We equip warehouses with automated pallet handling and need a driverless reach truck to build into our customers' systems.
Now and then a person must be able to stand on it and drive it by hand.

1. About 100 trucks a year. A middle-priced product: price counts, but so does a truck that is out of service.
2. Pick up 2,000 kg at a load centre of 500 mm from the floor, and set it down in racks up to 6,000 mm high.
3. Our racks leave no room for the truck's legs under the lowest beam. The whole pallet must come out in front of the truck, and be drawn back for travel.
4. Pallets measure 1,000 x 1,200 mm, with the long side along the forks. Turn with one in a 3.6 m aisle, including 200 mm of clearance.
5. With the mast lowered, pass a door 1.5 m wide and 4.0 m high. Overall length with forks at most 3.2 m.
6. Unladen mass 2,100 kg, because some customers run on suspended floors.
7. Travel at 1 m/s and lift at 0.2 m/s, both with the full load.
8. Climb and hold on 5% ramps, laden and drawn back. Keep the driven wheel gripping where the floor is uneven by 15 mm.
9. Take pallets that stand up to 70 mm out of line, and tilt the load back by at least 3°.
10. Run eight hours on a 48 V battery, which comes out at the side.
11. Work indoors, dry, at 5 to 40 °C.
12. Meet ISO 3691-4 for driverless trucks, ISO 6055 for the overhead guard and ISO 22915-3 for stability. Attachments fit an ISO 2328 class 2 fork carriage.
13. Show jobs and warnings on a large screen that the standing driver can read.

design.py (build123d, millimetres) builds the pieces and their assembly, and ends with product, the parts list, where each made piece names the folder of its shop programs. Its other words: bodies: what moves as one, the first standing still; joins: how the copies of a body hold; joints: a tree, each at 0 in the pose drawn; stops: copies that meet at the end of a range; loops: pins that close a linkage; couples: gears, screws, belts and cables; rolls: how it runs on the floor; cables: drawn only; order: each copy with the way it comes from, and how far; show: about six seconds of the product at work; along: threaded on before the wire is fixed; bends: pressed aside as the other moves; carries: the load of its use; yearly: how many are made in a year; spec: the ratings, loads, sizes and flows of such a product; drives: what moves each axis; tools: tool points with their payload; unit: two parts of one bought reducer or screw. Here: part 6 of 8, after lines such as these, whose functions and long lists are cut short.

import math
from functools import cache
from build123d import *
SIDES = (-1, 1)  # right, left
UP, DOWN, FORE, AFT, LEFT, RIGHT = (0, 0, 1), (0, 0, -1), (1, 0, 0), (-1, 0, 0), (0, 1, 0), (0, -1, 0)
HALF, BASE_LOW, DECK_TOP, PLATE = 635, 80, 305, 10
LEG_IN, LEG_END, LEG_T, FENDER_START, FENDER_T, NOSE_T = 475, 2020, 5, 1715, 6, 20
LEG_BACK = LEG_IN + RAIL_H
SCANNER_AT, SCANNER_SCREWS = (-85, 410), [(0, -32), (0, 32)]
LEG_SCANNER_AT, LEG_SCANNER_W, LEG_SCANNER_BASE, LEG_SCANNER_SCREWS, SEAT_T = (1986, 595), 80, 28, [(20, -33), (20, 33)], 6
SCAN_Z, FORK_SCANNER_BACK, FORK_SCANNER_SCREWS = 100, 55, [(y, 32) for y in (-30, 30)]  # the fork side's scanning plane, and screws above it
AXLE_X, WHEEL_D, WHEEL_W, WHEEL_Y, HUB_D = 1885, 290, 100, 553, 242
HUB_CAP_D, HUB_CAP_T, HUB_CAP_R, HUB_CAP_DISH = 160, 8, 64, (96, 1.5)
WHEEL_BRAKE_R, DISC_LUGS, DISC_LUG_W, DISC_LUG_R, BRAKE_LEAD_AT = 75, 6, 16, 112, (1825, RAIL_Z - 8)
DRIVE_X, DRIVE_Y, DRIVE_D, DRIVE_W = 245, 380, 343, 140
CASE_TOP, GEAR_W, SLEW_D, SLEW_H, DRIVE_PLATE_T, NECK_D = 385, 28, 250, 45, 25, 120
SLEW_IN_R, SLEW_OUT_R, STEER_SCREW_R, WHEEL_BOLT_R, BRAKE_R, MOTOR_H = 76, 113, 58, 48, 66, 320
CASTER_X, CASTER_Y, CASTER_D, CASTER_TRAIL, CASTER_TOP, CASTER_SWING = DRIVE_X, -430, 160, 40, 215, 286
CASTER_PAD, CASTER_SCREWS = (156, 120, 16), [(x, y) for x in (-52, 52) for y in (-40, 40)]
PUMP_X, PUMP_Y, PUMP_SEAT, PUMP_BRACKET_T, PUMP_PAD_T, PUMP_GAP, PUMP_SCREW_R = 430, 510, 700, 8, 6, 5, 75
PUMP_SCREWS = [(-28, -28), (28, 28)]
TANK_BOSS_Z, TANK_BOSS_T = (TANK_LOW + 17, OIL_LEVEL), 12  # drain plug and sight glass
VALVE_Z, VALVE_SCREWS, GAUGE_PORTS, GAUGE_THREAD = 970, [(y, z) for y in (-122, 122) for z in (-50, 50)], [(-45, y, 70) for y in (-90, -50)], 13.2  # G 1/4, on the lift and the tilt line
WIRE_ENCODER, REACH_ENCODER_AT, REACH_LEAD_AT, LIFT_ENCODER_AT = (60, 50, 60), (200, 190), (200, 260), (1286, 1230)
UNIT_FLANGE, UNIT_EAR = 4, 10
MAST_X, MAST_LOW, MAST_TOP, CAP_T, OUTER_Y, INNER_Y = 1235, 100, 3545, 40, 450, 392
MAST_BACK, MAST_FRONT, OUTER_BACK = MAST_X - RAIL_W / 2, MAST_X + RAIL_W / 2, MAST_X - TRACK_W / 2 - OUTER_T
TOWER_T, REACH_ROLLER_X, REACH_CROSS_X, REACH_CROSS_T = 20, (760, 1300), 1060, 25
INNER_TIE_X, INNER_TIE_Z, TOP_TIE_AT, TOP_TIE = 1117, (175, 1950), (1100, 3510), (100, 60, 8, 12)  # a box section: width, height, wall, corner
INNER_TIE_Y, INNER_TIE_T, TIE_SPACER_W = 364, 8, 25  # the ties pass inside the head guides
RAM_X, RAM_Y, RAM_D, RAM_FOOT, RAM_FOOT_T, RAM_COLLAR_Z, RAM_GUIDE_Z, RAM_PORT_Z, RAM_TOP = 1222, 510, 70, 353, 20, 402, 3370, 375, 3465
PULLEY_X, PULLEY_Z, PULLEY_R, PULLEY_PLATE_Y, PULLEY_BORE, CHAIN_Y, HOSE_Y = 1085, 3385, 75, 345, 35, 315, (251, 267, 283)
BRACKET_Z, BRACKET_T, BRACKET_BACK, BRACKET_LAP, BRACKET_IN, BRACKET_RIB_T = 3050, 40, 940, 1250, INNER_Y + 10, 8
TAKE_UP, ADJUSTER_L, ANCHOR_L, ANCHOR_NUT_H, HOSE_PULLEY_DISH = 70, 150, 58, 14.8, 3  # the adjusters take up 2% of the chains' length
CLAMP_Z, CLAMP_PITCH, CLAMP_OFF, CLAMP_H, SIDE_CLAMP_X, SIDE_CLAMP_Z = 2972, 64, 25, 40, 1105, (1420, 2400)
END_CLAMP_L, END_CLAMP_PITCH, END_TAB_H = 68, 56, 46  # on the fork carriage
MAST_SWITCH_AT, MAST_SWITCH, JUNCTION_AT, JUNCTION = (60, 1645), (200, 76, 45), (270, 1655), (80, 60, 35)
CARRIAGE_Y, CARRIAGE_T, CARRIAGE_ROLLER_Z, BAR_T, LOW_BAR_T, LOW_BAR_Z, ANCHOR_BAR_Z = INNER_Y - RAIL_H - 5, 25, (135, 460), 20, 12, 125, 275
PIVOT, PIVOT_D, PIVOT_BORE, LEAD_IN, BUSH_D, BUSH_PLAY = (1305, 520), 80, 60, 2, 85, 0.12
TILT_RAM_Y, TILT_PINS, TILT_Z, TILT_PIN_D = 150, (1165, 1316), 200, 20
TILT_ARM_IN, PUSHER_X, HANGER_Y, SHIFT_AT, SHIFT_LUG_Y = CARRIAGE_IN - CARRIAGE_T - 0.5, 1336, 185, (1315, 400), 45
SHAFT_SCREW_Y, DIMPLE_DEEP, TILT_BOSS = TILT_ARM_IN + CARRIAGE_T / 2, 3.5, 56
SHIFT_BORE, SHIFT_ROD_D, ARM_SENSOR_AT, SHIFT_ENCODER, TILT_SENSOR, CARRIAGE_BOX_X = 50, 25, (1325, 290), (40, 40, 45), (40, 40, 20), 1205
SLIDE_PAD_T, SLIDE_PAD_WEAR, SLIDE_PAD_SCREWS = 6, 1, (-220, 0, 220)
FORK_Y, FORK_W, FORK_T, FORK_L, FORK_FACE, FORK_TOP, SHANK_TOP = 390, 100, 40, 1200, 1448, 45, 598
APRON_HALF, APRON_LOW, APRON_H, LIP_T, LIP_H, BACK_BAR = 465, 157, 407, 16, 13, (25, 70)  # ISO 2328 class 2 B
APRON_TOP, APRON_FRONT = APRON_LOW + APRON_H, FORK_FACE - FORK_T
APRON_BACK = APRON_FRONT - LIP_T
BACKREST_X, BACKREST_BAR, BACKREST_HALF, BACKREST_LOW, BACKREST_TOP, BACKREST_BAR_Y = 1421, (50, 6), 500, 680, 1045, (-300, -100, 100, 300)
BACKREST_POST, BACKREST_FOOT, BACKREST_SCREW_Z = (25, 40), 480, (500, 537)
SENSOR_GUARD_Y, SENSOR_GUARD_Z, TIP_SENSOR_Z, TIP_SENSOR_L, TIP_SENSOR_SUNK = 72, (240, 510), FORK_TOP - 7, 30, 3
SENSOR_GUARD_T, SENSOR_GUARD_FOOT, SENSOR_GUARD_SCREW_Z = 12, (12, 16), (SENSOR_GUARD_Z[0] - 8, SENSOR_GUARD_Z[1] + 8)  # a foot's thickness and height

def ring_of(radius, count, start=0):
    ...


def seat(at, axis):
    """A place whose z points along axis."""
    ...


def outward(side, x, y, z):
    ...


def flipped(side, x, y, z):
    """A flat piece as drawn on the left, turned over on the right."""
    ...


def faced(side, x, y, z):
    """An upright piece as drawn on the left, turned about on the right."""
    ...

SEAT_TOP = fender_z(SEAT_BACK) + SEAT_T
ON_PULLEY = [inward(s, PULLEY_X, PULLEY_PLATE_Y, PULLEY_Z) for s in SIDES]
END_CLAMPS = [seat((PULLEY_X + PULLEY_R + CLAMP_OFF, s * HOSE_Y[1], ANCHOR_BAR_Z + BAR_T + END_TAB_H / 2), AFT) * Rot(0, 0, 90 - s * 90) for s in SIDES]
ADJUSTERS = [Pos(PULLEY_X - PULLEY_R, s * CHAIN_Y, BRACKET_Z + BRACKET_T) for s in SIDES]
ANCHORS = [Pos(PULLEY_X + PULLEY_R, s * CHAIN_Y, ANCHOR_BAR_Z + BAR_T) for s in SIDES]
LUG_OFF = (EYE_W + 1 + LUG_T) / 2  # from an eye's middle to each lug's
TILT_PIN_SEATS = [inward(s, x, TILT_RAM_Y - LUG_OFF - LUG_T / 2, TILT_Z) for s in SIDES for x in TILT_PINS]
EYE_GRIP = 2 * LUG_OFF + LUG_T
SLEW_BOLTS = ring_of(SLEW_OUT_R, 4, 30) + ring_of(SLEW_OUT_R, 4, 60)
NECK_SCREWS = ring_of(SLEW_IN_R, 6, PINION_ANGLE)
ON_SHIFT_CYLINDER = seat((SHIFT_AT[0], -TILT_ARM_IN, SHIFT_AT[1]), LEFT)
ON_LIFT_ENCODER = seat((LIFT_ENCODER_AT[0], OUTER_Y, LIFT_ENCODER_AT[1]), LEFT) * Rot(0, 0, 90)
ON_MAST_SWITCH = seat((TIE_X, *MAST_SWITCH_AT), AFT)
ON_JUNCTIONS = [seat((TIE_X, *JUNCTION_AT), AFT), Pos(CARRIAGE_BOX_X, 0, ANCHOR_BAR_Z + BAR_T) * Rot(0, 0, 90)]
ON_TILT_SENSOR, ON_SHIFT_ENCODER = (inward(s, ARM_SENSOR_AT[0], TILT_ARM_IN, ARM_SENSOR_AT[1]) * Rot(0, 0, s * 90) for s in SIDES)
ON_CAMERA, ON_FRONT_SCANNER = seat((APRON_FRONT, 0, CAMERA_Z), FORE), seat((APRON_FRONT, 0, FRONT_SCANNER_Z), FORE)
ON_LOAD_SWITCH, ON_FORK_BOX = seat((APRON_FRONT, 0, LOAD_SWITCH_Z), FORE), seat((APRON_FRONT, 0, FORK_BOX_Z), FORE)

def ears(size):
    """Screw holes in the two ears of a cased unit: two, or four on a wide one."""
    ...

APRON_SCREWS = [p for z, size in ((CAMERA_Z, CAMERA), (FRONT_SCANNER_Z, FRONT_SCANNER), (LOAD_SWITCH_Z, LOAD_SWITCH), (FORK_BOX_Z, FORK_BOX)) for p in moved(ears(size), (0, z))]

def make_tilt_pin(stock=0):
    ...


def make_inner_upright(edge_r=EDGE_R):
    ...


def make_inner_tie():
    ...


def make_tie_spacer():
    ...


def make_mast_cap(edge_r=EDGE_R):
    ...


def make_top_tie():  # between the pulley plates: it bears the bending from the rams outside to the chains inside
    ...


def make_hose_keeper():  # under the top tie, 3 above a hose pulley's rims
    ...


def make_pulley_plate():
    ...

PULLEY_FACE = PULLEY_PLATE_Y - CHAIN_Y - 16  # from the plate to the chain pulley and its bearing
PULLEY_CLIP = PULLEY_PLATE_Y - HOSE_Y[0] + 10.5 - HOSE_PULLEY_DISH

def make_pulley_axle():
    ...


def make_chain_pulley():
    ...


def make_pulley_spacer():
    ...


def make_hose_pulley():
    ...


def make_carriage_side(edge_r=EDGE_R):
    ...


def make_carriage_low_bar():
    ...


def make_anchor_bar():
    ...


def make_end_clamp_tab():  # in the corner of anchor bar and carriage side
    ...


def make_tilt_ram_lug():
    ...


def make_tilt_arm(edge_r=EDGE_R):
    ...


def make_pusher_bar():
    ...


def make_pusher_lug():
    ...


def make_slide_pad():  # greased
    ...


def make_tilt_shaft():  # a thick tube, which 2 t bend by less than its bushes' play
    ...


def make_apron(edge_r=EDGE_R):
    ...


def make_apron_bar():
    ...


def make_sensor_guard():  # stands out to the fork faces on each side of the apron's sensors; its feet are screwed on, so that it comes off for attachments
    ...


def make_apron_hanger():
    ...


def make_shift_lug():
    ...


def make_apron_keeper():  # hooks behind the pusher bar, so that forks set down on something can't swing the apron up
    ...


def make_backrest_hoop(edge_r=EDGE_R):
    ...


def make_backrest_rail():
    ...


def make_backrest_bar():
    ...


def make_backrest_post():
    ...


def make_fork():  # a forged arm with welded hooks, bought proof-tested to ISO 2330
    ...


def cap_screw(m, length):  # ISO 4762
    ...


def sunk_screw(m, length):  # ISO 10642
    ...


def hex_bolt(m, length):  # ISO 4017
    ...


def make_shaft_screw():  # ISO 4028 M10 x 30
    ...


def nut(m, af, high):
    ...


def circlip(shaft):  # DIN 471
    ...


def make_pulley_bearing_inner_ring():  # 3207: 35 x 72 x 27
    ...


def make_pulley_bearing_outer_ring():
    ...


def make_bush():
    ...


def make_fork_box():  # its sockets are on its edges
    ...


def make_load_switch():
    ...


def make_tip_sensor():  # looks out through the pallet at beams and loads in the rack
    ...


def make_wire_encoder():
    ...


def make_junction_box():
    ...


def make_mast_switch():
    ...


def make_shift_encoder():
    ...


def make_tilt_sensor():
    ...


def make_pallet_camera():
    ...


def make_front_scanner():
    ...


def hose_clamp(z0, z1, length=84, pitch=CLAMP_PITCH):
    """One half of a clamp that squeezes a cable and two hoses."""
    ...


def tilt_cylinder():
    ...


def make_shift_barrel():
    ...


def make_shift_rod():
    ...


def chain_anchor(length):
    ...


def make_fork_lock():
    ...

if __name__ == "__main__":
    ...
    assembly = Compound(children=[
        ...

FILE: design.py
        ON_MAST_SWITCH * make_mast_switch(),  # Mast switch-1
        *[ON_MAST_SWITCH * Pos(*at, UNIT_FLANGE) * cap_screw(6, 10) for at in ears(MAST_SWITCH)],  # Mast switch screw
        *[on * make_junction_box() for on in ON_JUNCTIONS],  # Junction box
        *[on * Pos(*at, UNIT_FLANGE) * cap_screw(6, 10) for on in ON_JUNCTIONS for at in ears(JUNCTION)],  # Junction box screw
        ON_LIFT_ENCODER * make_wire_encoder(),  # Lift encoder-1
        *[ON_LIFT_ENCODER * Pos(*at, UNIT_FLANGE) * cap_screw(6, 16) for at in ears(WIRE_ENCODER)],  # Lift encoder screw
        *[at * Pos(0, 0, ANCHOR_NUT_H + TAKE_UP) * chain_anchor(ADJUSTER_L) for at in ADJUSTERS],  # Chain adjuster
        *[at * chain_anchor(ANCHOR_L) for at in ANCHORS],  # Chain anchor
        *[at * seat((0, 0, -grip), DOWN) * nut(16, 24, ANCHOR_NUT_H) for places, grip in ((ADJUSTERS, BRACKET_T), (ANCHORS, BAR_T)) for at in places],  # Anchor nut
        *[at * nut(16, 24, ANCHOR_NUT_H) for at in (*ADJUSTERS, *[at * seat((0, 0, -BAR_T - ANCHOR_NUT_H), DOWN) for at in ANCHORS])],  # Anchor lock nut
        *[faced(s, MAST_X, INNER_Y, 0) * make_inner_upright() for s in SIDES],  # Inner upright
        *[Pos(INNER_TIE_X + INNER_TIE_T / 2, 0, z) * make_inner_tie() for z in INNER_TIE_Z],  # Inner tie
        *[Pos((INNER_TIE_X + INNER_TIE_T + MAST_BACK) / 2, s * (INNER_TIE_Y - TIE_SPACER_W / 2), z) * make_tie_spacer() for z in INNER_TIE_Z for s in SIDES],  # Tie spacer
        *[flipped(s, 0, 0, MAST_TOP - CAP_T / 2) * make_mast_cap() for s in SIDES],  # Mast cap
        *[Pos(0, s * (PULLEY_PLATE_Y + TOWER_T / 2), 0) * make_pulley_plate() for s in SIDES],  # Pulley plate
        Pos(TOP_TIE_AT[0], 0, TOP_TIE_AT[1]) * make_top_tie(),  # Top tie-1
        *[Pos(PULLEY_X + 5, s * HOSE_Y[1], TOP_TIE_AT[1] - (TOP_TIE[1] + PLATE) / 2) * make_hose_keeper() for s in SIDES],  # Hose keeper
        *[at * make_pulley_axle() for at in ON_PULLEY],  # Pulley axle
        *[Pos(RAM_X, s * RAM_Y, MAST_TOP) * sunk_screw(12, 60) for s in SIDES],  # Rod screw
        *[at * Pos(0, 0, PULLEY_FACE) * make_pulley_bearing_inner_ring() for at in ON_PULLEY],  # Pulley bearing inner ring
        *[at * Pos(0, 0, PULLEY_FACE) * make_pulley_bearing_outer_ring() for at in ON_PULLEY],  # Pulley bearing outer ring
        *[at * Pos(0, 0, PULLEY_FACE) * make_chain_pulley() for at in ON_PULLEY],  # Chain pulley
        *[at * Pos(0, 0, PULLEY_FACE + 27) * make_pulley_spacer() for at in ON_PULLEY],  # Pulley spacer
        *[at * Pos(0, 0, PULLEY_PLATE_Y - HOSE_Y[2] - 9.8) * make_hose_pulley() for at in ON_PULLEY],  # Hose pulley
        *[at * Pos(0, 0, PULLEY_CLIP + 0.05) * circlip(35) for at in ON_PULLEY],  # Pulley clip
        *[Pos(0, s * (CARRIAGE_Y - CARRIAGE_T / 2), 0) * make_carriage_side() for s in SIDES],  # Carriage side
        Pos(1198, 0, LOW_BAR_Z + LOW_BAR_T / 2) * make_carriage_low_bar(),  # Carriage low bar-1
        Pos(0, 0, ANCHOR_BAR_Z) * make_anchor_bar(),  # Anchor bar-1
        *[at * make_end_clamp_tab() for at in END_CLAMPS],  # End clamp tab
        *[at * hose_clamp(0, CLAMP_OFF, END_CLAMP_L, END_CLAMP_PITCH) for at in END_CLAMPS],  # End clamp
        *[at * hose_clamp(CLAMP_OFF, CLAMP_H, END_CLAMP_L, END_CLAMP_PITCH) for at in END_CLAMPS],  # End clamp cap
        *[at * Pos(s * END_CLAMP_PITCH / 2, 0, CLAMP_H) * cap_screw(5, 45) for at in END_CLAMPS for s in SIDES],  # End clamp screw
        *[Pos(0, s * TILT_RAM_Y + v * LUG_OFF, 0) * make_tilt_ram_lug() for s in SIDES for v in SIDES],  # Tilt ram lug
        *[outward(s, PIVOT[0], CARRIAGE_Y - CARRIAGE_T / 2, PIVOT[1]) * make_bush() for s in SIDES],  # Tilt bush
        *[seat((TILT_PINS[0], s * TILT_RAM_Y, TILT_Z), FORE) * Rot(0, 0, 90) * tilt_cylinder()[0] for s in SIDES],  # Tilt ram
        *[seat((TILT_PINS[0], s * TILT_RAM_Y, TILT_Z), FORE) * Rot(0, 0, 90) * tilt_cylinder()[1] for s in SIDES],  # Tilt rod
        *[at * make_tilt_pin() for at in TILT_PIN_SEATS],  # Tilt pin
        *[at * Pos(0, 0, -EYE_GRIP - 1.55) * circlip(20) for at in TILT_PIN_SEATS],  # Tilt clip
        *[Pos(0, s * SHAFT_SCREW_Y, 0) * make_tilt_arm() for s in SIDES],  # Tilt arm
        Pos(PUSHER_X + BACK_BAR[0] / 2, 0, TILT_Z) * make_pusher_bar(),  # Pusher bar-1
        *[Pos(0, s * TILT_RAM_Y + v * LUG_OFF, 0) * make_pusher_lug() for s in SIDES for v in SIDES],  # Pusher lug
        Pos(APRON_BACK - BACK_BAR[0], 0, TILT_Z) * make_slide_pad(),  # Slide pad-1
        *[seat((APRON_BACK - BACK_BAR[0] - SLIDE_PAD_WEAR, y, TILT_Z), FORE) * sunk_screw(6, 16) for y in SLIDE_PAD_SCREWS],  # Slide pad screw
        seat((PIVOT[0], 0, PIVOT[1]), LEFT) * make_tilt_shaft(),  # Tilt shaft-1
        *[Pos(PIVOT[0], s * SHAFT_SCREW_Y, PIVOT[1] + PIVOT_D / 2 - DIMPLE_DEEP + 29.85) * make_shaft_screw() for s in SIDES],  # Shaft screw
        *[Pos(PIVOT[0], s * SHAFT_SCREW_Y, PIVOT[1] + TILT_BOSS) * nut(10, 16, 5) for s in SIDES],  # Shaft lock nut
        ON_TILT_SENSOR * make_tilt_sensor(),  # Tilt sensor-1
        ON_SHIFT_ENCODER * make_shift_encoder(),  # Shift encoder-1
        *[on * Pos(*at, UNIT_FLANGE) * cap_screw(6, 12) for on, size in ((ON_TILT_SENSOR, TILT_SENSOR), (ON_SHIFT_ENCODER, SHIFT_ENCODER)) for at in ears(size)],  # Arm sensor screw
        ON_SHIFT_CYLINDER * make_shift_barrel(),  # Shift cylinder-1
        outward(-1, SHIFT_AT[0], TILT_ARM_IN + CARRIAGE_T, SHIFT_AT[1]) * sunk_screw(12, 40),  # Shift cylinder screw-1
        ON_SHIFT_CYLINDER * make_shift_rod(),  # Shift rod-1
        seat((SHIFT_AT[0], SHIFT_LUG_Y + CARRIAGE_T, SHIFT_AT[1]), LEFT) * hex_bolt(12, 40),  # Shift rod bolt-1

        Pos(APRON_BACK, 0, 0) * make_apron(),  # Apron-1
        *[Pos(APRON_BACK - BACK_BAR[0] / 2, 0, z) * make_apron_bar() for z in (APRON_LOW + LIP_H + BACK_BAR[1] / 2, APRON_TOP - LIP_H - BACK_BAR[1] / 2)],  # Apron bar
        *[Pos(0, s * HANGER_Y, 0) * make_apron_hanger() for s in SIDES],  # Apron hanger
        *[outward(s, PIVOT[0], HANGER_Y, PIVOT[1]) * make_bush() for s in SIDES],  # Shift bush
        Pos(0, SHIFT_LUG_Y, 0) * make_shift_lug(),  # Shift lug-1
        Location() * make_apron_keeper(),  # Apron keeper-1
        *[Pos(APRON_FRONT, y, 0) * make_backrest_post() for y in BACKREST_BAR_Y[1:3]],  # Backrest post
        Pos(BACKREST_X, 0, BACKREST_LOW + BACKREST_BAR[1] / 2) * make_backrest_rail(),  # Backrest rail-1
        *[Pos(BACKREST_X, y, (BACKREST_LOW + BACKREST_TOP) / 2) * make_backrest_bar() for y in BACKREST_BAR_Y],  # Backrest bar
        Pos(BACKREST_X, 0, 0) * make_backrest_hoop(),  # Backrest hoop-1
        *[seat((APRON_FRONT + BACKREST_POST[0], y, z), FORE) * cap_screw(12, 40) for y in BACKREST_BAR_Y[1:3] for z in BACKREST_SCREW_Z],  # Backrest screw
        *[Pos(0, s * FORK_Y, 0) * make_fork() for s in SIDES],  # Fork
        *[Pos(APRON_FRONT - LIP_T / 2, s * FORK_Y, SHANK_TOP) * make_fork_lock() for s in SIDES],  # Fork lock
        *[seat((APRON_FRONT, s * (FORK_Y + FORK_W / 2 + 10), APRON_TOP - 95), FORE) * cap_screw(8, 16) for s in SIDES],  # Fork end screw
        ON_CAMERA * make_pallet_camera(),  # Pallet camera-1
        ON_FRONT_SCANNER * make_front_scanner(),  # Front scanner-1
        ON_LOAD_SWITCH * make_load_switch(),  # Load switch-1
        ON_FORK_BOX * make_fork_box(),  # Fork box-1
        *[seat((APRON_FRONT + UNIT_FLANGE, *at), FORE) * cap_screw(6, 16) for at in APRON_SCREWS],  # Apron sensor screw
        *[Pos(APRON_FRONT, s * SENSOR_GUARD_Y, 0) * make_sensor_guard() for s in SIDES],  # Sensor guard
        *[seat((APRON_FRONT + SENSOR_GUARD_FOOT[0], s * SENSOR_GUARD_Y, z), FORE) * cap_screw(6, 25) for s in SIDES for z in SENSOR_GUARD_SCREW_Z],  # Sensor guard screw
        *[seat((FORK_FACE + FORK_L - TIP_SENSOR_SUNK, s * FORK_Y, TIP_SENSOR_Z), FORE) * make_tip_sensor() for s in SIDES],  # Tip sensor
    ])


# ---------------------------------------------------------------- the product
BLACK, DARK, GREY, SILVER, WHITE = "#202022 paint", "#3c3c3e paint", "#b4b4b4 paint", "#d0d0d0 paint", "#ececec paint"
COARSE = {6: 1, 8: 1.25, 10: 1.5, 12: 1.75}
COUNT = {
    "Leg side": 2, "Wheel arch": 2, "Leg rail": 2, "Leg floor": 2, "Leg rib": 6, "Nose plate": 2, "Fender": 2, "Stub axle": 2, "Cylinder lug": 2, "Rocker lug": 2, "Post bracket": 2, "Deck bridge": 2,
    "Cover tab": 2, "Battery keeper": 2, "Console bridge": 2, "Reach stop": 4, "Stop screw": 8, "Scanner screw": 2, "Fork scanner screw": 2, "Counterweight screw": 4, "Load hub": 2,
    "Load tyre": 2, "Hub cap": 2, "Hub cap screw": 8, "Hub seal": 2, "Inner bearing cup": 2, "Inner bearing cone": 2, "Cone spacer": 2, "Outer bearing cup": 2, "Outer bearing cone": 2, "Axle washer": 2,
    "Axle nut": 2, "Rocker bush": 2, "Rocker keeper screw": 2, "Caster screw": 4, "Caster shim": 2, "Wheel bolt": 5, "Neck screw": 6, "Slewing screw": 8, "Traction motor screw": 4, "Brake screw": 3, "Steering motor screw": 4,
    "Hose bush": 2, "Lead bush": 3, "Small bush": 4, "Pump bracket screw": 4, "Pump sleeve": 4, "Pump motor screw": 4, "Pump screw": 2, "Tank boss": 2, "Tank screw": 4, "Filter screw": 2,
    "Valve block screw": 4, "Battery runner": 2, "Runner screw": 6, "Battery screw": 2, "Plug screw": 2, "Heat plate screw": 6, "Inverter": 2, "Inverter screw": 10, "Shelf screw": 26,
    "Board standoff": 4, "Board screw": 4, "Fan screw": 2, "Reach encoder screw": 2, "Grip screw": 4, "Cover hook": 6, "Cover side screw": 2, "Cover screw": 4, "Hinge pin half": 2,
    "Hinge cup half": 2, "Door knob": 2, "Handle screw": 2, "Pedal screw": 2, "Console washer": 4, "Console screw": 4, "Console nut": 2, "Deck cover washer": 4, "Deck cover screw": 4,
    "Lever base": 4, "Lever": 3, "Deck nut": 5, "Shoulder base": 2, "Arm rest screw": 4, "Guard post": 2, "Post bolt": 6, "Post nut": 6, "Canopy arm": 2, "Canopy slat": 4, "Canopy screw": 8,
    "Lidar screw": 3, "Lamp screw": 2, "Roller stud": 12, "Roller shim": 12, "Roller inner ring": 12, "Roller": 12, "Thrust pad": 12, "Thrust pad screw": 12, "Reach side": 2, "Reach lug": 2,
    "Ram foot": 2, "Ram collar": 2, "Reach pin": 2, "Reach clip": 2, "Outer tie": 3, "Head plate": 2, "Head gusset": 2, "Ram guide": 2, "Chain bracket": 2, "Hose arm": 2, "Clamp tab": 4,
    "Head clamp": 2, "Head clamp cap": 2, "Side clamp": 4, "Side clamp cap": 4, "Hose clamp screw": 12, "Mast bolt": 8, "Lift ram": 2, "Lift rod": 2, "Ram foot screw": 2, "Ram fitting": 2,
    "Feed pipe": 2, "Pipe clamp": 2, "Pipe clamp screw": 4, "Screen screw": 4, "Mast switch screw": 2, "Junction box": 2, "Junction box screw": 4, "Lift encoder screw": 2,
    "Chain adjuster": 2, "Chain anchor": 2, "Anchor nut": 4, "Anchor lock nut": 4, "Inner upright": 2, "Inner tie": 2, "Tie spacer": 4, "Mast cap": 2, "Pulley plate": 2, "Pulley axle": 2,
    "Rod screw": 2, "Pulley bearing inner ring": 2, "Pulley bearing outer ring": 2, "Chain pulley": 2, "Pulley spacer": 2, "Hose pulley": 2, "Pulley clip": 2, "Carriage side": 2,
    "Tilt ram lug": 4, "Tilt bush": 2, "Tilt ram": 2, "Tilt rod": 2, "Tilt pin": 4, "Tilt clip": 4, "Tilt arm": 2, "Pusher lug": 4, "Slide pad screw": 3, "Shaft screw": 2,
    "Shaft lock nut": 2, "Arm sensor screw": 4, "Apron bar": 2, "Apron hanger": 2, "Shift bush": 2, "Backrest post": 2, "Backrest bar": 4, "Backrest screw": 4, "Fork": 2, "Fork lock": 2, "Fork end screw": 2,
    "Apron sensor screw": 8, "Sensor guard": 2, "Sensor guard screw": 4, "Tip sensor": 2, "Scanner seat": 2, "Leg scanner": 2, "Leg scanner screw": 4, "Wheel brake": 2, "Wheel brake discs": 2, "Wheel brake screw": 10,
    "Cone shims": 2, "Leg lead bush": 3, "Pressure transducer": 2, "Stop button": 4, "Stop button nut": 3, "Canopy rib": 4, "Guide seat": 4, "Guide jaw": 4, "Guide shim": 4, "Guide pad": 4,
    "Guide screw": 8, "Pane washer": 10, "Pane screw": 10, "Hose keeper": 2, "End clamp tab": 2, "End clamp": 2, "End clamp cap": 2, "End clamp screw": 4, "Lower mast pad": 2, "Upper mast pad": 2,
}


def each(names):
    """Copies from a list such as "Fork, Pin-2, Screw-1..4"; a bare name stands for all its copies."""
    out = []
    for word in names.split(", "):
        name, _, numbers = word.partition("-")
        first, _, last = numbers.partition("..")
        out += [f"{name}-{k}" for k in range(int(first or 1), int(last or first or COUNT.get(name, 1)) + 1)]
    return out


def made(folder, material, finish, **more):
    return {"folder": folder, "material": material, "finish": finish, **more}


def bought(name, material, finish, grams, **more):
    return {"bought": name, "material": material, "finish": finish, "grams": grams, **more}


def thread(d, pitch, start, end, male=False):
    return {"male": male, "d": d, "pitch": pitch, "from": start, "to": end}


def tapped(d, points, z, depth):
    return [thread(d, COARSE[d], (x, y, z), (x, y, z + depth)) for x, y in points]


def joined(names, to, how):
    return [[a, b, how] for a, b in zip(each(names), each(to))]


def hinge(name, on, at, axis, moves=None, **more):
    return {"name": name, "type": "hinge", "on": on, "moves": moves or name, "at": tuple(at), "axis": tuple(axis), **more}


def slide(name, on, moves, at, axis, low, high, **more):
    return {"name": name, "type": "slide", "on": on, "moves": moves, "at": at, "axis": axis, "range": [low, high], **more}


def axle(place):
    """Origin and z of a place."""
    return Plane(place).origin, Plane(place).z_dir


def ends(joint, low, high, between):
    return [{"joint": joint, "at": at, "between": each(between)} for at in (low, high)]


def put(names, way=None, travel=0):
    return {"put": [names] if names[0] == "@" else each(names), **({"from": way, "travel": travel} if way else {})}


def lead_in(names, *path):
    return {**put(names), "path": path}


def swung_in(names, at, axis, angle, *path):
    return {**lead_in(names, *path), "turn": {"at": at, "axis": axis, "angle": angle}}


def group(name, *steps):
    return {"group": name, "steps": steps}


def cable(d, colour, *way):
    """A cable through corners, bent at 3.5 diameters; a body's name in the list holds for the corners after it."""
    body, corners = "chassis", []
    for item in way:
        if isinstance(item, str):
            body = item
        else:
            corners.append((body, Vector(item[:3]), item[3] if len(item) > 3 else 3.5 * d))
    through = []
    for k, (body, here, radius) in enumerate(corners):
        before = (here - corners[k - 1][1]).normalized() if k else None
        after = (corners[k + 1][1] - here).normalized() if k < len(corners) - 1 else None
        turn = math.radians(before.get_angle(after)) if before is not None and after is not None else 0
        leg = radius * math.tan(turn / 2)
        marks = [(here + along * off, along) for along, off in ((before, -leg), (after, leg)) if along is not None]
        if turn > 1:
            marks.insert(1, (here + (after - before).normalized() * radius * (1 / math.cos(turn / 2) - 1), (after + before).normalized()))
        for point, along in marks:
            if not through or (Vector(through[-1][1]) - point).length > 2:
                through.append([body, [round(v, 2) for v in point], [round(v, 4) for v in along]])
    return {"d": d, "finish": colour, "through": through}


def leg_scanner_lead(s, *way):
    """Goes on through the leg's box, and over the wheel under the fender."""
    x, y = LEG_SCANNER_AT
    return *way, (1728, s * 583, 218), (1728, s * 560, 286), (1800, s * 560, 292), (1905, s * 560, 314), (x, s * 557, 278, 18), (x, s * y, 278, 18), (x, s * y, SEAT_TOP)


def wheel_brake_lead(s, *way):
    """Goes on through the leg's box, and along the slot in the nose plate."""
    x, z = BRAKE_LEAD_AT
    return *way, (1712, s * 576, 212), (1755, s * 534, z), (x, s * 534, z, 15), (x, s * (LEG_BACK + NOSE_T), z)


# MAG fillet welds: each piece, and what is welded to it
WELDS = {
    "Deck-1": "Skirt, Leg side, Leg rail, Leg rib, Nose plate, Fender, Cross member, Cylinder lug, Rocker beam, Rocker lug, Bulkhead, Front wall, Bay wall, Cabinet post, Hinge post, Battery keeper",
    "Skirt-1": "Leg side, Cylinder lug, Rocker beam, Bumper plate, Bumper rail",
    "Bumper plate-1": "Scanner tray",
    "Leg side-1": "Leg floor-1, Leg rib-1..3, Wheel arch-1, Cross member",
    "Wheel arch-1": "Fender-1",
    "Leg side-2": "Leg floor-2, Leg rib-4..6, Wheel arch-2, Cross member",
    "Wheel arch-2": "Fender-2",
    "Leg rail-1": "Leg floor-1, Leg rib-1..3, Nose plate-1, Cross member",
    "Leg rail-2": "Leg floor-2, Leg rib-4..6, Nose plate-2, Cross member",
    "Leg floor-1": "Leg rib-1..3, Cross member",
    "Leg floor-2": "Leg rib-4..6, Cross member",
    "Nose plate-1": "Fender-1, Stub axle-1",
    "Nose plate-2": "Fender-2, Stub axle-2",
    "Fender-1": "Scanner seat-1",
    "Fender-2": "Scanner seat-2",
    "Rocker beam-1": "Cross member, Rocker lug",
    "Bulkhead-1": "Shelf, Door bar, Post bracket, Deck frame, Bay wall, Cabinet frame",
    "Front wall-1": "Shelf, Door bar, Post bracket, Deck frame",
    "Shelf-1": "Door bar, Post bracket",
    "Post bracket-1": "Deck frame",
    "Post bracket-2": "Deck frame",
    "Deck frame-1": "Deck bridge",
    "Bay wall-1": "Cabinet post, Cabinet frame",
    "Cabinet post-1": "Cabinet frame",
    "Hinge post-1": "Cabinet frame, Hinge pin half",
    "Cabinet frame-1": "Cover tab, Console bridge",
    "Drive cheek-1": "Rocker boss, Caster arm, Rocker rib, Drive plate",
    "Caster arm-1": "Rocker boss, Caster pad",
    "Rocker rib-1": "Drive plate",
    "Tank shell-1": "Tank wall, Tank end, Tank service end, Tank baffle, Tank lid, Suction stub",
    "Tank wall-1": "Tank end, Tank service end, Tank baffle, Tank lid",
    "Tank end-1": "Tank lid",
    "Tank service end-1": "Tank lid, Tank boss",
    "Right cover-1": "Grip rail, Grip flange, Cover hook-1..2",
    "Left cover-1": "Cover hook-3..4",
    "Grip rail-1": "Grip flange",
    "Rear door-1": "Hinge cup half",
    "Battery door-1": "Kick plate",
    "Kick plate-1": "Cover hook-5..6",
    "Canopy arm-1": "Canopy, Canopy beam, Canopy rear beam",
    "Canopy arm-2": "Canopy, Canopy beam, Canopy rear beam",
    "Canopy-1": "Canopy beam, Canopy rear beam, Canopy slat, Canopy rib",
    "Canopy beam-1": "Canopy slat",
    "Canopy rear beam-1": "Canopy slat, Canopy rib",
    "Reach side-1": "Reach cross plate, Reach support plate, Lower mast pad-1, Upper mast pad-1, Ram foot-1, Ram collar-1, Roller stud-1..2",
    "Reach side-2": "Reach cross plate, Reach support plate, Lower mast pad-2, Upper mast pad-2, Ram foot-2, Ram collar-2, Roller stud-3..4",
    "Reach cross plate-1": "Reach support plate, Reach lug",
    "Right outer upright-1": "Outer tie, Upper tie, Head plate-1, Head gusset-1, Ram guide-1, Chain bracket-1, Right bracket rib, Clamp tab-1..2, Guide seat-1..2",
    "Left outer upright-1": "Outer tie, Upper tie, Head plate-2, Head gusset-2, Ram guide-2, Chain bracket-2, Left bracket rib, Clamp tab-3..4, Guide seat-3..4",
    "Head plate-1": "Head tube, Head gusset-1",
    "Head plate-2": "Head tube, Head gusset-2",
    "Head tube-1": "Head gusset",
    **{f"Guide seat-{k}": f"Guide jaw-{k}" for k in range(1, 5)},
    "Chain bracket-1": "Right bracket rib, Hose arm-1",
    "Chain bracket-2": "Left bracket rib, Hose arm-2",
    "Inner upright-1": "Tie spacer-1, Tie spacer-3, Mast cap-1, Pulley plate-1, Roller stud-5..6",
    "Inner upright-2": "Tie spacer-2, Tie spacer-4, Mast cap-2, Pulley plate-2, Roller stud-7..8",
    "Inner tie-1": "Tie spacer-1..2",
    "Inner tie-2": "Tie spacer-3..4",
    "Mast cap-1": "Pulley plate-1",
    "Mast cap-2": "Pulley plate-2",
    "Pulley plate-1": "Top tie, Pulley axle-1",
    "Pulley plate-2": "Top tie, Pulley axle-2",
    "Top tie-1": "Hose keeper",
    "Carriage side-1": "Carriage low bar, Anchor bar, End clamp tab-1, Roller stud-9..10",
    "Carriage side-2": "Carriage low bar, Anchor bar, End clamp tab-2, Roller stud-11..12",
    "Carriage low bar-1": "Tilt ram lug",
    "Anchor bar-1": "Tilt ram lug, End clamp tab",
    "Tilt arm-1": "Pusher bar",
    "Tilt arm-2": "Pusher bar",
    "Pusher bar-1": "Pusher lug",
    "Apron-1": "Apron bar, Shift lug, Apron keeper",
    "Apron bar-1": "Apron keeper",
    "Apron bar-2": "Apron hanger",
    "Backrest post-1": "Backrest rail",
    "Backrest post-2": "Backrest rail",
    "Backrest rail-1": "Backrest bar, Backrest hoop",
    "Backrest bar-1": "Backrest hoop",
    "Backrest bar-2": "Backrest hoop",
    "Backrest bar-3": "Backrest hoop",
    "Backrest bar-4": "Backrest hoop",
}
HANDS = ("right", "left")
STUD_BODIES = ["reach carriage"] * 4 + ["inner mast"] * 4 + ["fork carriage"] * 4
RAISED = {"lift": 250}  # the forks clear the legs
PEDAL_TRAVEL, LEVER_SWING, TRACTION_SPEED = 6, 20, math.degrees(1200 / (DRIVE_D / 2))
HOSE, PLUS, MINUS, MOTOR, SIGNAL, LEAD, STEEL = "black rubber", "red rubber", "blue rubber", "orange rubber", "dark grey rubber", "grey rubber", "blackened steel"

product = {
    "name": "Autonomous pallet reach truck, 2 t",
    "yearly": 100,
    "pieces": {
        # chassis
        "Deck": made("deck", "mild steel S235", BLACK),
        "Skirt": made("skirt", "mild steel S235", BLACK),
        "Leg side": made("leg_side", "structural steel S355", BLACK),
        "Wheel arch": made("wheel_arch", "structural steel S355", BLACK),
        "Leg rail": made("leg_rail", "structural steel S355", BLACK),
        "Leg floor": made("leg_floor", "structural steel S355", BLACK),
        "Leg rib": made("leg_rib", "structural steel S355", BLACK),
        "Nose plate": made("nose_plate", "structural steel S355", BLACK),
        "Fender": made("fender", "mild steel S235", BLACK),
        "Scanner seat": made("scanner_seat", "mild steel S235", BLACK),
        "Stub axle": made("stub_axle", "structural steel S355", "steel"),
        "Cross member": made("cross_member", "structural steel S355", BLACK),
        "Cylinder lug": made("cylinder_lug", "structural steel S355", BLACK),
        "Rocker beam": made("rocker_beam", "structural steel S355", BLACK),
        "Rocker lug": made("rocker_lug", "structural steel S355", BLACK),
        "Bumper plate": made("bumper_plate", "mild steel S235", BLACK),
        "Bumper rail": made("bumper_rail", "mild steel S235", BLACK),
        "Scanner tray": made("scanner_tray", "mild steel S235", BLACK),
        "Bulkhead": made("bulkhead", "mild steel S235", WHITE),
        "Front wall": made("front_wall", "mild steel S235", BLACK),
        "Shelf": made("shelf", "mild steel S235", BLACK),
        "Door bar": made("door_bar", "mild steel S235", BLACK),
        "Post bracket": made("post_bracket", "structural steel S355", BLACK),
        "Deck frame": made("deck_frame", "mild steel S235", BLACK),
        "Deck bridge": made("deck_bridge", "mild steel S235", BLACK),
        "Bay wall": made("bay_wall", "steel DC01", GREY),
        "Cabinet post": made("cabinet_post", "mild steel S235", GREY),
        "Hinge post": made("hinge_post", "mild steel S235", BLACK),
        "Cabinet frame": made("cabinet_frame", "mild steel S235", BLACK),
        "Cover tab": made("cover_tab", "mild steel S235", BLACK),
        "Battery keeper": made("battery_keeper", "mild steel S235", BLACK),
        "Console bridge": made("console_bridge", "mild steel S235", BLACK),
        "Reach stop": made("reach_stop", "mild steel S235", "zinc steel"),
        "Stop screw": {"bought": "ISO4762 M12x40"},
        "Contact edge": bought("safety contact edge, two-channel, self-adhesive", "rubber EPDM", "white rubber", 1100),
        "Rear scanner": bought("safety laser scanner 270 deg, 24 V 8 W", "aluminium", "#e6e6e6 paint", 1000, threads=tapped(6, SCANNER_SCREWS, 0, 12)),
        "Scanner window": bought("safety laser scanner 270 deg, 24 V 8 W", "PC", "#1c3f78 plastic", 200),
        "Scanner screw": {"bought": "ISO10642 M6x16"},
        "Fork scanner": bought("safety laser scanner 180 deg, back-mounted, 24 V 8 W", "aluminium", "black paint", 900, threads=[thread(6, 1, (-FORK_SCANNER_BACK, y, z), (12 - FORK_SCANNER_BACK, y, z)) for y, z in FORK_SCANNER_SCREWS]),
        "Fork scanner screw": {"bought": "ISO4762 M6x20"},
        "Leg scanner": bought("compact safety laser scanner 270 deg, 24 V 4 W", "aluminium", "black paint", 650),
        "Leg scanner screw": {"bought": "ISO4762 M5x35"},
        "Counterweight": made("counterweight", "mild steel S235", BLACK),
        "Counterweight screw": {"bought": "ISO10642 M12x35"},
        "Wheel brake": bought("spring-applied multi-disc wheel brake 200 N m, 24 V 40 W", "steel", "blackened steel", 5200),
        "Wheel brake discs": bought("spring-applied multi-disc wheel brake 200 N m, 24 V 40 W", "steel with linings", "steel", 750),
        "Wheel brake screw": {"bought": "ISO4762 M8x60"},
        # load wheels
        "Load hub": bought("load wheel 290 x 100, polyurethane 95 Shore A on cast iron, 2500 kg, bored for two 30210 bearings and slotted for a brake", "cast iron", SILVER, 15200, threads=tapped(6, ring_of(HUB_CAP_R, 4, 45), WHEEL_W - HUB_CAP_T, -14)),
        "Load tyre": bought("load wheel 290 x 100, polyurethane 95 Shore A on cast iron, 2500 kg, bored for two 30210 bearings and slotted for a brake", "polyurethane", "black rubber", 2300),
        "Hub cap": made("hub_cap", "mild steel S235", BLACK),
        "Hub cap screw": {"bought": "ISO10642 M6x20", "finish": "blackened steel"},
        "Hub seal": bought("shaft seal 70 x 90 x 10, NBR", "rubber NBR", "black rubber", 40),
        "Inner bearing cup": bought("taper roller bearing 30210, 50 x 90 x 21.75", "bearing steel 100Cr6", "ground steel", 178),
        "Inner bearing cone": bought("taper roller bearing 30210, 50 x 90 x 21.75", "bearing steel 100Cr6", "ground steel", 362),
        "Cone spacer": made("cone_spacer", "steel C45", "steel"),
        "Cone shims": bought("set of shim rings DIN 988 50 x 62, 0.1 to 1", "steel", "steel", 4.5),
        "Outer bearing cup": bought("taper roller bearing 30210, 50 x 90 x 21.75", "bearing steel 100Cr6", "ground steel", 178),
        "Outer bearing cone": bought("taper roller bearing 30210, 50 x 90 x 21.75", "bearing steel 100Cr6", "ground steel", 362),
        "Axle washer": made("axle_washer", "mild steel S235", "zinc steel"),
        "Axle nut": bought("self-locking bearing nut KM6, M30 x 1.5", "steel", "blackened steel", 43, threads=[thread(30, 1.5, (0, 0, 7), (0, 0, 0))]),
        # rocker and caster
        "Drive cheek": made("drive_cheek", "structural steel S355", BLACK),
        "Rocker boss": made("rocker_boss", "structural steel S355", BLACK),
        "Rocker rib": made("rocker_rib", "structural steel S355", BLACK),
        "Drive plate": made("drive_plate", "structural steel S355", BLACK),
        "Caster arm": made("caster_arm", "structural steel S355", BLACK),
        "Caster pad": made("caster_pad", "structural steel S355", BLACK),
        "Caster shim": made("caster_shim", "steel DC01", "zinc steel"),
        "Rocker bush": bought("wrapped flange bush 40 x 44 x 40, PTFE-lined", "steel and bronze", "bronze", 90),
        "Rocker pin": made("rocker_pin", "alloy steel 42CrMo4", "blackened steel"),
        "Rocker keeper": made("rocker_keeper", "mild steel S235", "zinc steel"),
        "Rocker keeper screw": {"bought": "ISO4762 M8x20"},
        "Caster plate": bought("twin-wheel swivel castor 160, polyurethane, 900 kg", "cast steel", "black paint", 1500, threads=tapped(10, CASTER_SCREWS, CASTER_TOP, -12)),
        "Caster screw": {"bought": "ISO4762 M10x35"},
        "Caster fork": bought("twin-wheel swivel castor 160, polyurethane, 900 kg", "cast steel", "black paint", 3800),
        "Caster wheels": bought("twin-wheel swivel castor 160, polyurethane, 900 kg", "polyurethane on cast iron", "black rubber", 7500),
        # drive unit
        "Gearbox case": bought("helical-bevel wheel gearbox 20:1, 1000 N m", "cast iron", "black paint", 27000, threads=tapped(10, NECK_SCREWS, CASE_TOP, -16)),
        "Gearbox input": bought("helical-bevel wheel gearbox 20:1, 1000 N m", "steel", "ground steel", 1100),
        "Gearbox layshaft": bought("helical-bevel wheel gearbox 20:1, 1000 N m", "steel", "ground steel", 2600),
        "Gearbox output": bought("helical-bevel wheel gearbox 20:1, 1000 N m", "steel", "ground steel", 6500, threads=tapped(12, ring_of(WHEEL_BOLT_R, 5), 20, 17)),
        "Drive wheel": bought("drive wheel 343 x 140, polyurethane on a steel rim", "polyurethane on steel", "#b86a3c rubber", 19000),
        "Wheel bolt": {"bought": "ISO4017 M12x25"},
        "Ring gear": made("ring_gear", "alloy steel 42CrMo4", "blackened steel"),
        "Slewing inner ring": bought("sealed four-point slewing bearing 120 x 250 x 45", "bearing steel 100Cr6", "ground steel", 4700),
        "Slewing outer ring": bought("sealed four-point slewing bearing 120 x 250 x 45", "bearing steel 100Cr6", "ground steel", 6400, threads=tapped(10, SLEW_BOLTS, SLEW_H, -28)),
        "Neck screw": {"bought": "ISO4762 M10x65"},
        "Slewing screw": {"bought": "ISO4762 M10x45"},
        "Traction motor": bought("AC traction motor 48 V 3.7 kW, 28 N m, with encoder and thermistor", "steel and aluminium", "dark grey paint", 26000, threads=tapped(6, ring_of(BRAKE_R, 3, 90), MOTOR_H, -14)),
        "Traction rotor": bought("AC traction motor 48 V 3.7 kW, 28 N m, with encoder and thermistor", "steel", "ground steel", 12000),
        "Traction motor screw": {"bought": "ISO4762 M10x35"},
        "Brake body": bought("spring-applied brake 32 N m, 24 V, bore 25, 148 x 54.9", "mild steel S235", "zinc steel", 2828),
        "Brake plate": bought("spring-applied brake 32 N m, 24 V, bore 25, 148 x 54.9", "mild steel S235", "nitrided grey steel", 957),
        "Brake leads": bought("spring-applied brake 32 N m, 24 V, bore 25, 148 x 54.9", "copper wire in silicone", "red silicone", 0.39),
        "Brake disc": bought("spring-applied brake 32 N m, 24 V, bore 25, 148 x 54.9", "steel hub, aluminium disc with linings", "black linings", 415),
        "Brake screw": {"bought": "ISO4762 M6x70"},
        "Speed encoder": bought("hollow-shaft safety encoder, sine and cosine, PL e, 24 V 1 W", "aluminium", "yellow paint", 330),
        "Speed encoder hub": bought("hollow-shaft safety encoder, sine and cosine, PL e, 24 V 1 W", "stainless steel", "stainless steel", 70),
        "Steering motor": bought("steering gear motor 48 V 0.6 kW, planetary 40:1, 90 N m, with motor encoder and absolute safety encoder PL d", "steel and aluminium", "aluminium", 8500),
        "Steering shaft": bought("steering gear motor 48 V 0.6 kW, planetary 40:1, 90 N m, with motor encoder and absolute safety encoder PL d", "steel", "ground steel", 900, threads=[thread(8, 1.25, (0, 0, -96), (0, 0, -76))]),
        "Steering motor screw": {"bought": "ISO4762 M8x30"},
        "Steering pinion": made("steering_pinion", "alloy steel 42CrMo4", "blackened steel"),
        "Pinion washer": made("pinion_washer", "mild steel S235", "zinc steel"),
        "Pinion screw": {"bought": "ISO4762 M8x20"},
        # hydraulic supply
        "Hose bush": bought("push-in edge bush for a 44 hole", "rubber EPDM", "black rubber", 6),
        "Cable bush": bought("push-in edge bush for a 36 hole", "rubber EPDM", "black rubber", 5),
        "Battery lead bush": bought("push-in edge bush for an 80 hole", "rubber EPDM", "black rubber", 11),
        "Loom bush": bought("push-in edge bush for a 50 hole", "rubber EPDM", "black rubber", 7),
        "Lead bush": bought("push-in edge bush for a 24 hole", "rubber EPDM", "black rubber", 3),
        "Small bush": bought("push-in edge bush for a 20 hole", "rubber EPDM", "black rubber", 2),
        "Edge lead bush": bought("push-in edge bush for a 12 hole", "rubber EPDM", "black rubber", 1),
        "Leg lead bush": bought("push-in edge bush for a 24 hole", "rubber EPDM", "black rubber", 3),
        "Bulkhead trim": bought("self-adhesive edge trim, cut to length", "rubber EPDM", "black rubber", 32),
        "Front shelf trim": bought("self-adhesive edge trim, cut to length", "rubber EPDM", "black rubber", 12),
        "Side shelf trim": bought("self-adhesive edge trim, cut to length", "rubber EPDM", "black rubber", 21),
        "Pump bracket": made("pump_bracket", "mild steel S235", BLACK),
        "Pump bracket screw": {"bought": "ISO4762 M8x16"},
        "Pump pad": made("pump_pad", "rubber NBR", "black rubber"),
        "Pump sleeve": bought("spacer sleeve 10.5 x 14 x 5", "steel", "zinc steel", 2.6),
        "Pump motor": bought("AC pump motor 48 V 8 kW S3, with encoder", "steel and aluminium", "dark grey paint", 36000, threads=tapped(10, ring_of(PUMP_SCREW_R, 4, 45), 0, 20) + tapped(8, PUMP_SCREWS, 0, 18)),
        "Pump motor screw": {"bought": "ISO4762 M10x30"},
        "Gear pump": bought("gear pump 14 cm3, 200 bar", "aluminium", "aluminium", 3600),
        "Pump screw": {"bought": "ISO4762 M8x120"},
        "Tank shell": made("tank_shell", "mild steel S235", BLACK),
        "Tank wall": made("tank_wall", "mild steel S235", BLACK),
        "Tank end": made("tank_end", "mild steel S235", BLACK),
        "Tank service end": made("tank_service_end", "mild steel S235", BLACK),
        "Tank baffle": made("tank_baffle", "mild steel S235", BLACK),
        "Tank boss": made("tank_boss", "mild steel S235", BLACK),
        "Drain plug": bought("magnetic drain plug DIN 908 M24 x 1.5, with its seal", "steel", "zinc steel", 55, threads=[thread(24, 1.5, (0, 0, 0), (0, 0, -TANK_BOSS_T), True)]),
        "Sight glass": bought("oil sight glass M24 x 1.5, with its seal", "aluminium and glass", "aluminium", 20, threads=[thread(24, 1.5, (0, 0, 0), (0, 0, -10), True)]),
        "Tank lid": made("tank_lid", "mild steel S235", BLACK),
        "Suction stub": made("suction_stub", "mild steel S235", BLACK),
        "Tank screw": {"bought": "ISO4762 M8x16"},
        "Oil filter": bought("tank-top return filter 10 um, 60 l/min, with down pipe", "aluminium", "aluminium", 1120),
        "Filter screw": {"bought": "ISO4762 M8x16"},
        "Filler cap": bought("breather filler cap M24 x 1.5", "PA6", "red plastic", 70, threads=[thread(24, 1.5, (0, 0, 0), (0, 0, -10), True)]),
        "Valve block": bought("proportional valve block, 4 functions, 8 coils 24 V, with load-holding valves, main relief 180 bar and lift relief 115 bar", "aluminium and steel", "aluminium", 13000,
                              threads=[*[thread(8, 1.25, (0, y, z), (-18, y, z)) for y, z in VALVE_SCREWS], *[thread(GAUGE_THREAD, 1.337, (x, y, z), (x, y, z - 15)) for x, y, z in GAUGE_PORTS]]),
        "Valve block screw": {"bought": "ISO4762 M8x20"},
        "Pressure transducer": bought("safety pressure transducer 250 bar, G1/4, two channels 4 to 20 mA, 24 V", "stainless steel", "stainless steel", 140, threads=[thread(GAUGE_THREAD, 1.337, (0, 0, 0), (0, 0, -12), True)]),
        # battery and controllers
        "Battery": bought("LiFePO4 traction battery 48 V 200 Ah with protection board and thermistors", "cells in a steel case", "grey paint", 130000),
        "Battery screw": {"bought": "ISO4762 M10x25"},
        "Battery runner": made("battery_runner", "HDPE", "black plastic"),
        "Runner screw": {"bought": "ISO10642 M6x16"},
        "Battery plug": bought("battery connector pair DIN 320 A", "PA6", "grey plastic", 700),
        "Plug screw": {"bought": "ISO4762 M5x10"},
        "Heat plate": made("heat_plate", "aluminium 5052-H32", "aluminium"),
        "Heat plate screw": {"bought": "ISO4762 M6x16"},
        "Inverter": bought("AC motor controller 48 V 350 A, CAN, safe torque off", "aluminium and plastic", "black plastic", 2200),
        "Steering drive": bought("steering controller 48 V 50 A, CAN", "aluminium and plastic", "black plastic", 800),
        "Inverter screw": {"bought": "ISO4762 M6x12"},
        "Main contactor": bought("main contactor 48 V 300 A, 24 V coil, with mirror contact", "plastic and copper", "black plastic", 900),
        "Main fuse": bought("fuse 300 A in its holder", "plastic and copper", "white plastic", 200),
        "Fuse box": bought("two-way fuse holder 80 V, with fuses 15 A and 40 A", "plastic and copper", "black plastic", 180),
        "Converter": bought("isolated DC converter 48 V to 24 V 500 W, with enable input and six fused outputs", "aluminium", "aluminium", 1200),
        "Safety controller": bought("safety controller, two-channel, with analogue inputs and CANopen Safety, 24 V 6 W", "plastic", "yellow plastic", 600),
        "Computer": bought("fanless industrial computer 24 V 45 W, CAN and Ethernet", "aluminium", "dark grey paint", 2400),
        "Network unit": bought("Ethernet switch with radio client, 24 V 8 W, and one powered port of 30 W", "steel", "blue paint", 500),
        "Safety module": bought("safety expansion module with speed monitor, two encoder inputs and two brake outputs of 2 A, 24 V 5 W", "plastic", "yellow plastic", 400),
        "Precharge unit": bought("precharge unit 48 V, with 10 A fuse, key relay, charging relay, 22 ohm resistor and link voltage monitor", "aluminium and plastic", "black plastic", 220),
        "Slope sensor": bought("two-axis safety inclinometer, CANopen Safety, 24 V 1 W", "aluminium", "aluminium", 120),
        "Shelf screw": {"bought": "ISO4762 M6x10"},
        "Board standoff": bought("hexagon standoff M3 x 12, male-female", "brass", "brass", 2, threads=[thread(3, 0.5, (0, 0, 0), (0, 0, -5), True), thread(3, 0.5, (0, 0, 12), (0, 0, 5))]),
        "Valve board": made("valve_board", "FR4", "green"),
        "Board screw": {"bought": "ISO4762 M3x6"},
        "Fan": bought("fan 120 x 25, 24 V 4 W", "PBT", "black plastic", 170),
        "Fan guard": bought("finger guard for a 120 fan", "steel", "zinc steel", 50),
        "Fan screw": {"bought": "ISO4762 M4x30"},
        "Reach encoder": bought("draw-wire encoder 1.25 m, CANopen Safety, 24 V", "aluminium", "aluminium", 450),
        "Reach encoder screw": {"bought": "ISO4762 M6x12"},
        # covers and controls
        "Right cover": made("right_cover", "steel DC01", WHITE),
        "Grip rail": made("grip_rail", "mild steel S235", DARK),
        "Grip flange": made("grip_flange", "mild steel S235", DARK),
        "Grip screw": {"bought": "ISO4762 M6x16", "finish": "blackened steel"},
        "Grip pad": made("grip_pad", "foam", "#38383a rubber"),
        "Left cover": made("left_cover", "steel DC01", WHITE),
        "Cover hook": made("cover_hook", "mild steel S235", WHITE),
        "Cover side screw": {"bought": "ISO7380 M6x10"},
        "Cover screw": {"bought": "ISO7380 M5x8"},
        "Hinge pin half": bought("weld-on hinge 100 x 16", "mild steel S235", "#ececec paint", 75),
        "Hinge cup half": bought("weld-on hinge 100 x 16", "mild steel S235", "#ececec paint", 55),
        "Rear door": made("rear_door", "steel DC01", WHITE),
        "Louvre filter": made("louvre_filter", "foam", "#38383a rubber"),
        "Door seal": bought("soft self-adhesive foam strip 16 x 19", "foam", "#38383a rubber", 35),
        "Lock body": bought("quarter-turn cam lock M22", "zinc", "black paint", 40, threads=[thread(22, 1.5, (0, 0, 0), (0, 0, -22.95), True)]),
        "Lock spindle": bought("quarter-turn cam lock M22", "zinc", "black paint", 25, threads=[thread(6, 1, (0, 0, -25.8), (0, 0, -8))]),
        "Lock cam": made("lock_cam", "mild steel S235", "zinc steel"),
        "Lock screw": {"bought": "ISO7380 M6x10"},
        "Lock nut": bought("panel nut M22 x 1.5", "brass", "nickel", 8, threads=[thread(22, 1.5, (0, 0, 0), (0, 0, 5))]),
        "Battery door": made("battery_door", "steel DC01", "#dcdcdc paint"),
        "Kick plate": made("kick_plate", "steel DC01", WHITE),
        "Door knob": bought("knob screw M10 x 14", "steel", "black plastic", 40, threads=[thread(10, 1.5, (0, 0, 0), (0, 0, -14), True)]),
        "Handle holder": bought("folding chest handle 164", "zinc", "dark grey paint", 150, threads=[thread(6, 1, (-45, 0, 0), (-45, 0, 12)), thread(6, 1, (45, 0, 0), (45, 0, 12))]),
        "Handle bail": bought("folding chest handle 164", "steel", "#d8d8d8 paint", 180),
        "Handle screw": {"bought": "ISO7380 M6x12"},
        "Bay pocket": made("bay_pocket", "ABS", "#2c2c2e plastic"),
        "Floor mat": made("floor_mat", "rubber NBR", "#303032 rubber"),
        "Pedal base": bought("dead-man floor switch, two-channel, spring return", "steel", "black paint", 500),
        "Pedal": bought("dead-man floor switch, two-channel, spring return", "rubber on steel", "#b8443c rubber", 200),
        "Pedal screw": {"bought": "ISO4762 M6x12"},
        "Console": made("console", "ABS", "#2c2c2e plastic"),
        "Console washer": {"bought": "ISO7089 M6", "finish": "blackened steel"},
        "Console screw": {"bought": "ISO7380 M6x12", "finish": "blackened steel"},
        "Instrument pod": made("instrument_pod", "ABS", "#2c2c2e plastic"),
        "Display": bought("instrument display 7 inch, CAN, 24 V 4 W, with adhesive bezel", "glass and plastic", "#f2f2f2 plastic", 350),
        "Wheel sensor": bought("steer-by-wire input sensor with friction damper, two-channel, M22 neck", "aluminium", "dark grey paint", 450, threads=[thread(22, 1.5, (0, 0, 0), (0, 0, -16), True)]),
        "Wheel spindle": bought("steer-by-wire input sensor with friction damper, two-channel, M22 neck", "steel", "steel", 55),
        "Hand wheel": made("hand_wheel", "PA12", "#2c2c2e plastic"),
        "Hub insert": bought("knurled heat-set insert M5 x 9.5", "brass", "brass", 1.5, threads=[thread(5, 0.8, (0, 0, 0), (0, 0, -9.5))]),
        "Knob insert": bought("knurled heat-set insert M8 x 12.7", "brass", "brass", 3, threads=[thread(8, 1.25, (0, 0, 0), (0, 0, -12.7))]),
        "Hand wheel screw": {"bought": "ISO4026 M5x12"},
        "Wheel knob": bought("revolving ball knob M8", "plastic", "#d8281e plastic", 90, threads=[thread(8, 1.25, (0, 0, 0), (0, 0, -18), True)]),
        "Key switch": bought("key selector switch 22 mm, off, manual, automatic", "plastic and metal", "black plastic", 90, threads=[thread(22, 1.5, (0, 0, 0), (0, 0, -16), True)]),
        "Console nut": bought("panel nut M22 x 1.5", "brass", "nickel", 8, threads=[thread(22, 1.5, (0, 0, 0), (0, 0, 5))]),
        "Deck cover": made("deck_cover", "ABS", "#2c2c2e plastic"),
        "Deck cover washer": {"bought": "ISO7089 M6", "finish": "blackened steel"},
        "Deck cover screw": {"bought": "ISO7380 M6x12", "finish": "blackened steel"},
        "Lever base": bought("single-axis joystick, Hall sensor, spring-centred, M22 neck", "plastic and metal", "black plastic", 120, threads=[thread(22, 1.5, (0, 0, 0), (0, 0, -16), True)]),
        "Lever": bought("single-axis joystick, Hall sensor, spring-centred, M22 neck", "plastic and metal", "black plastic", 70),
        "Direction lever": bought("single-axis joystick, Hall sensor, spring-centred, M22 neck", "plastic and metal", "dark grey plastic", 60),
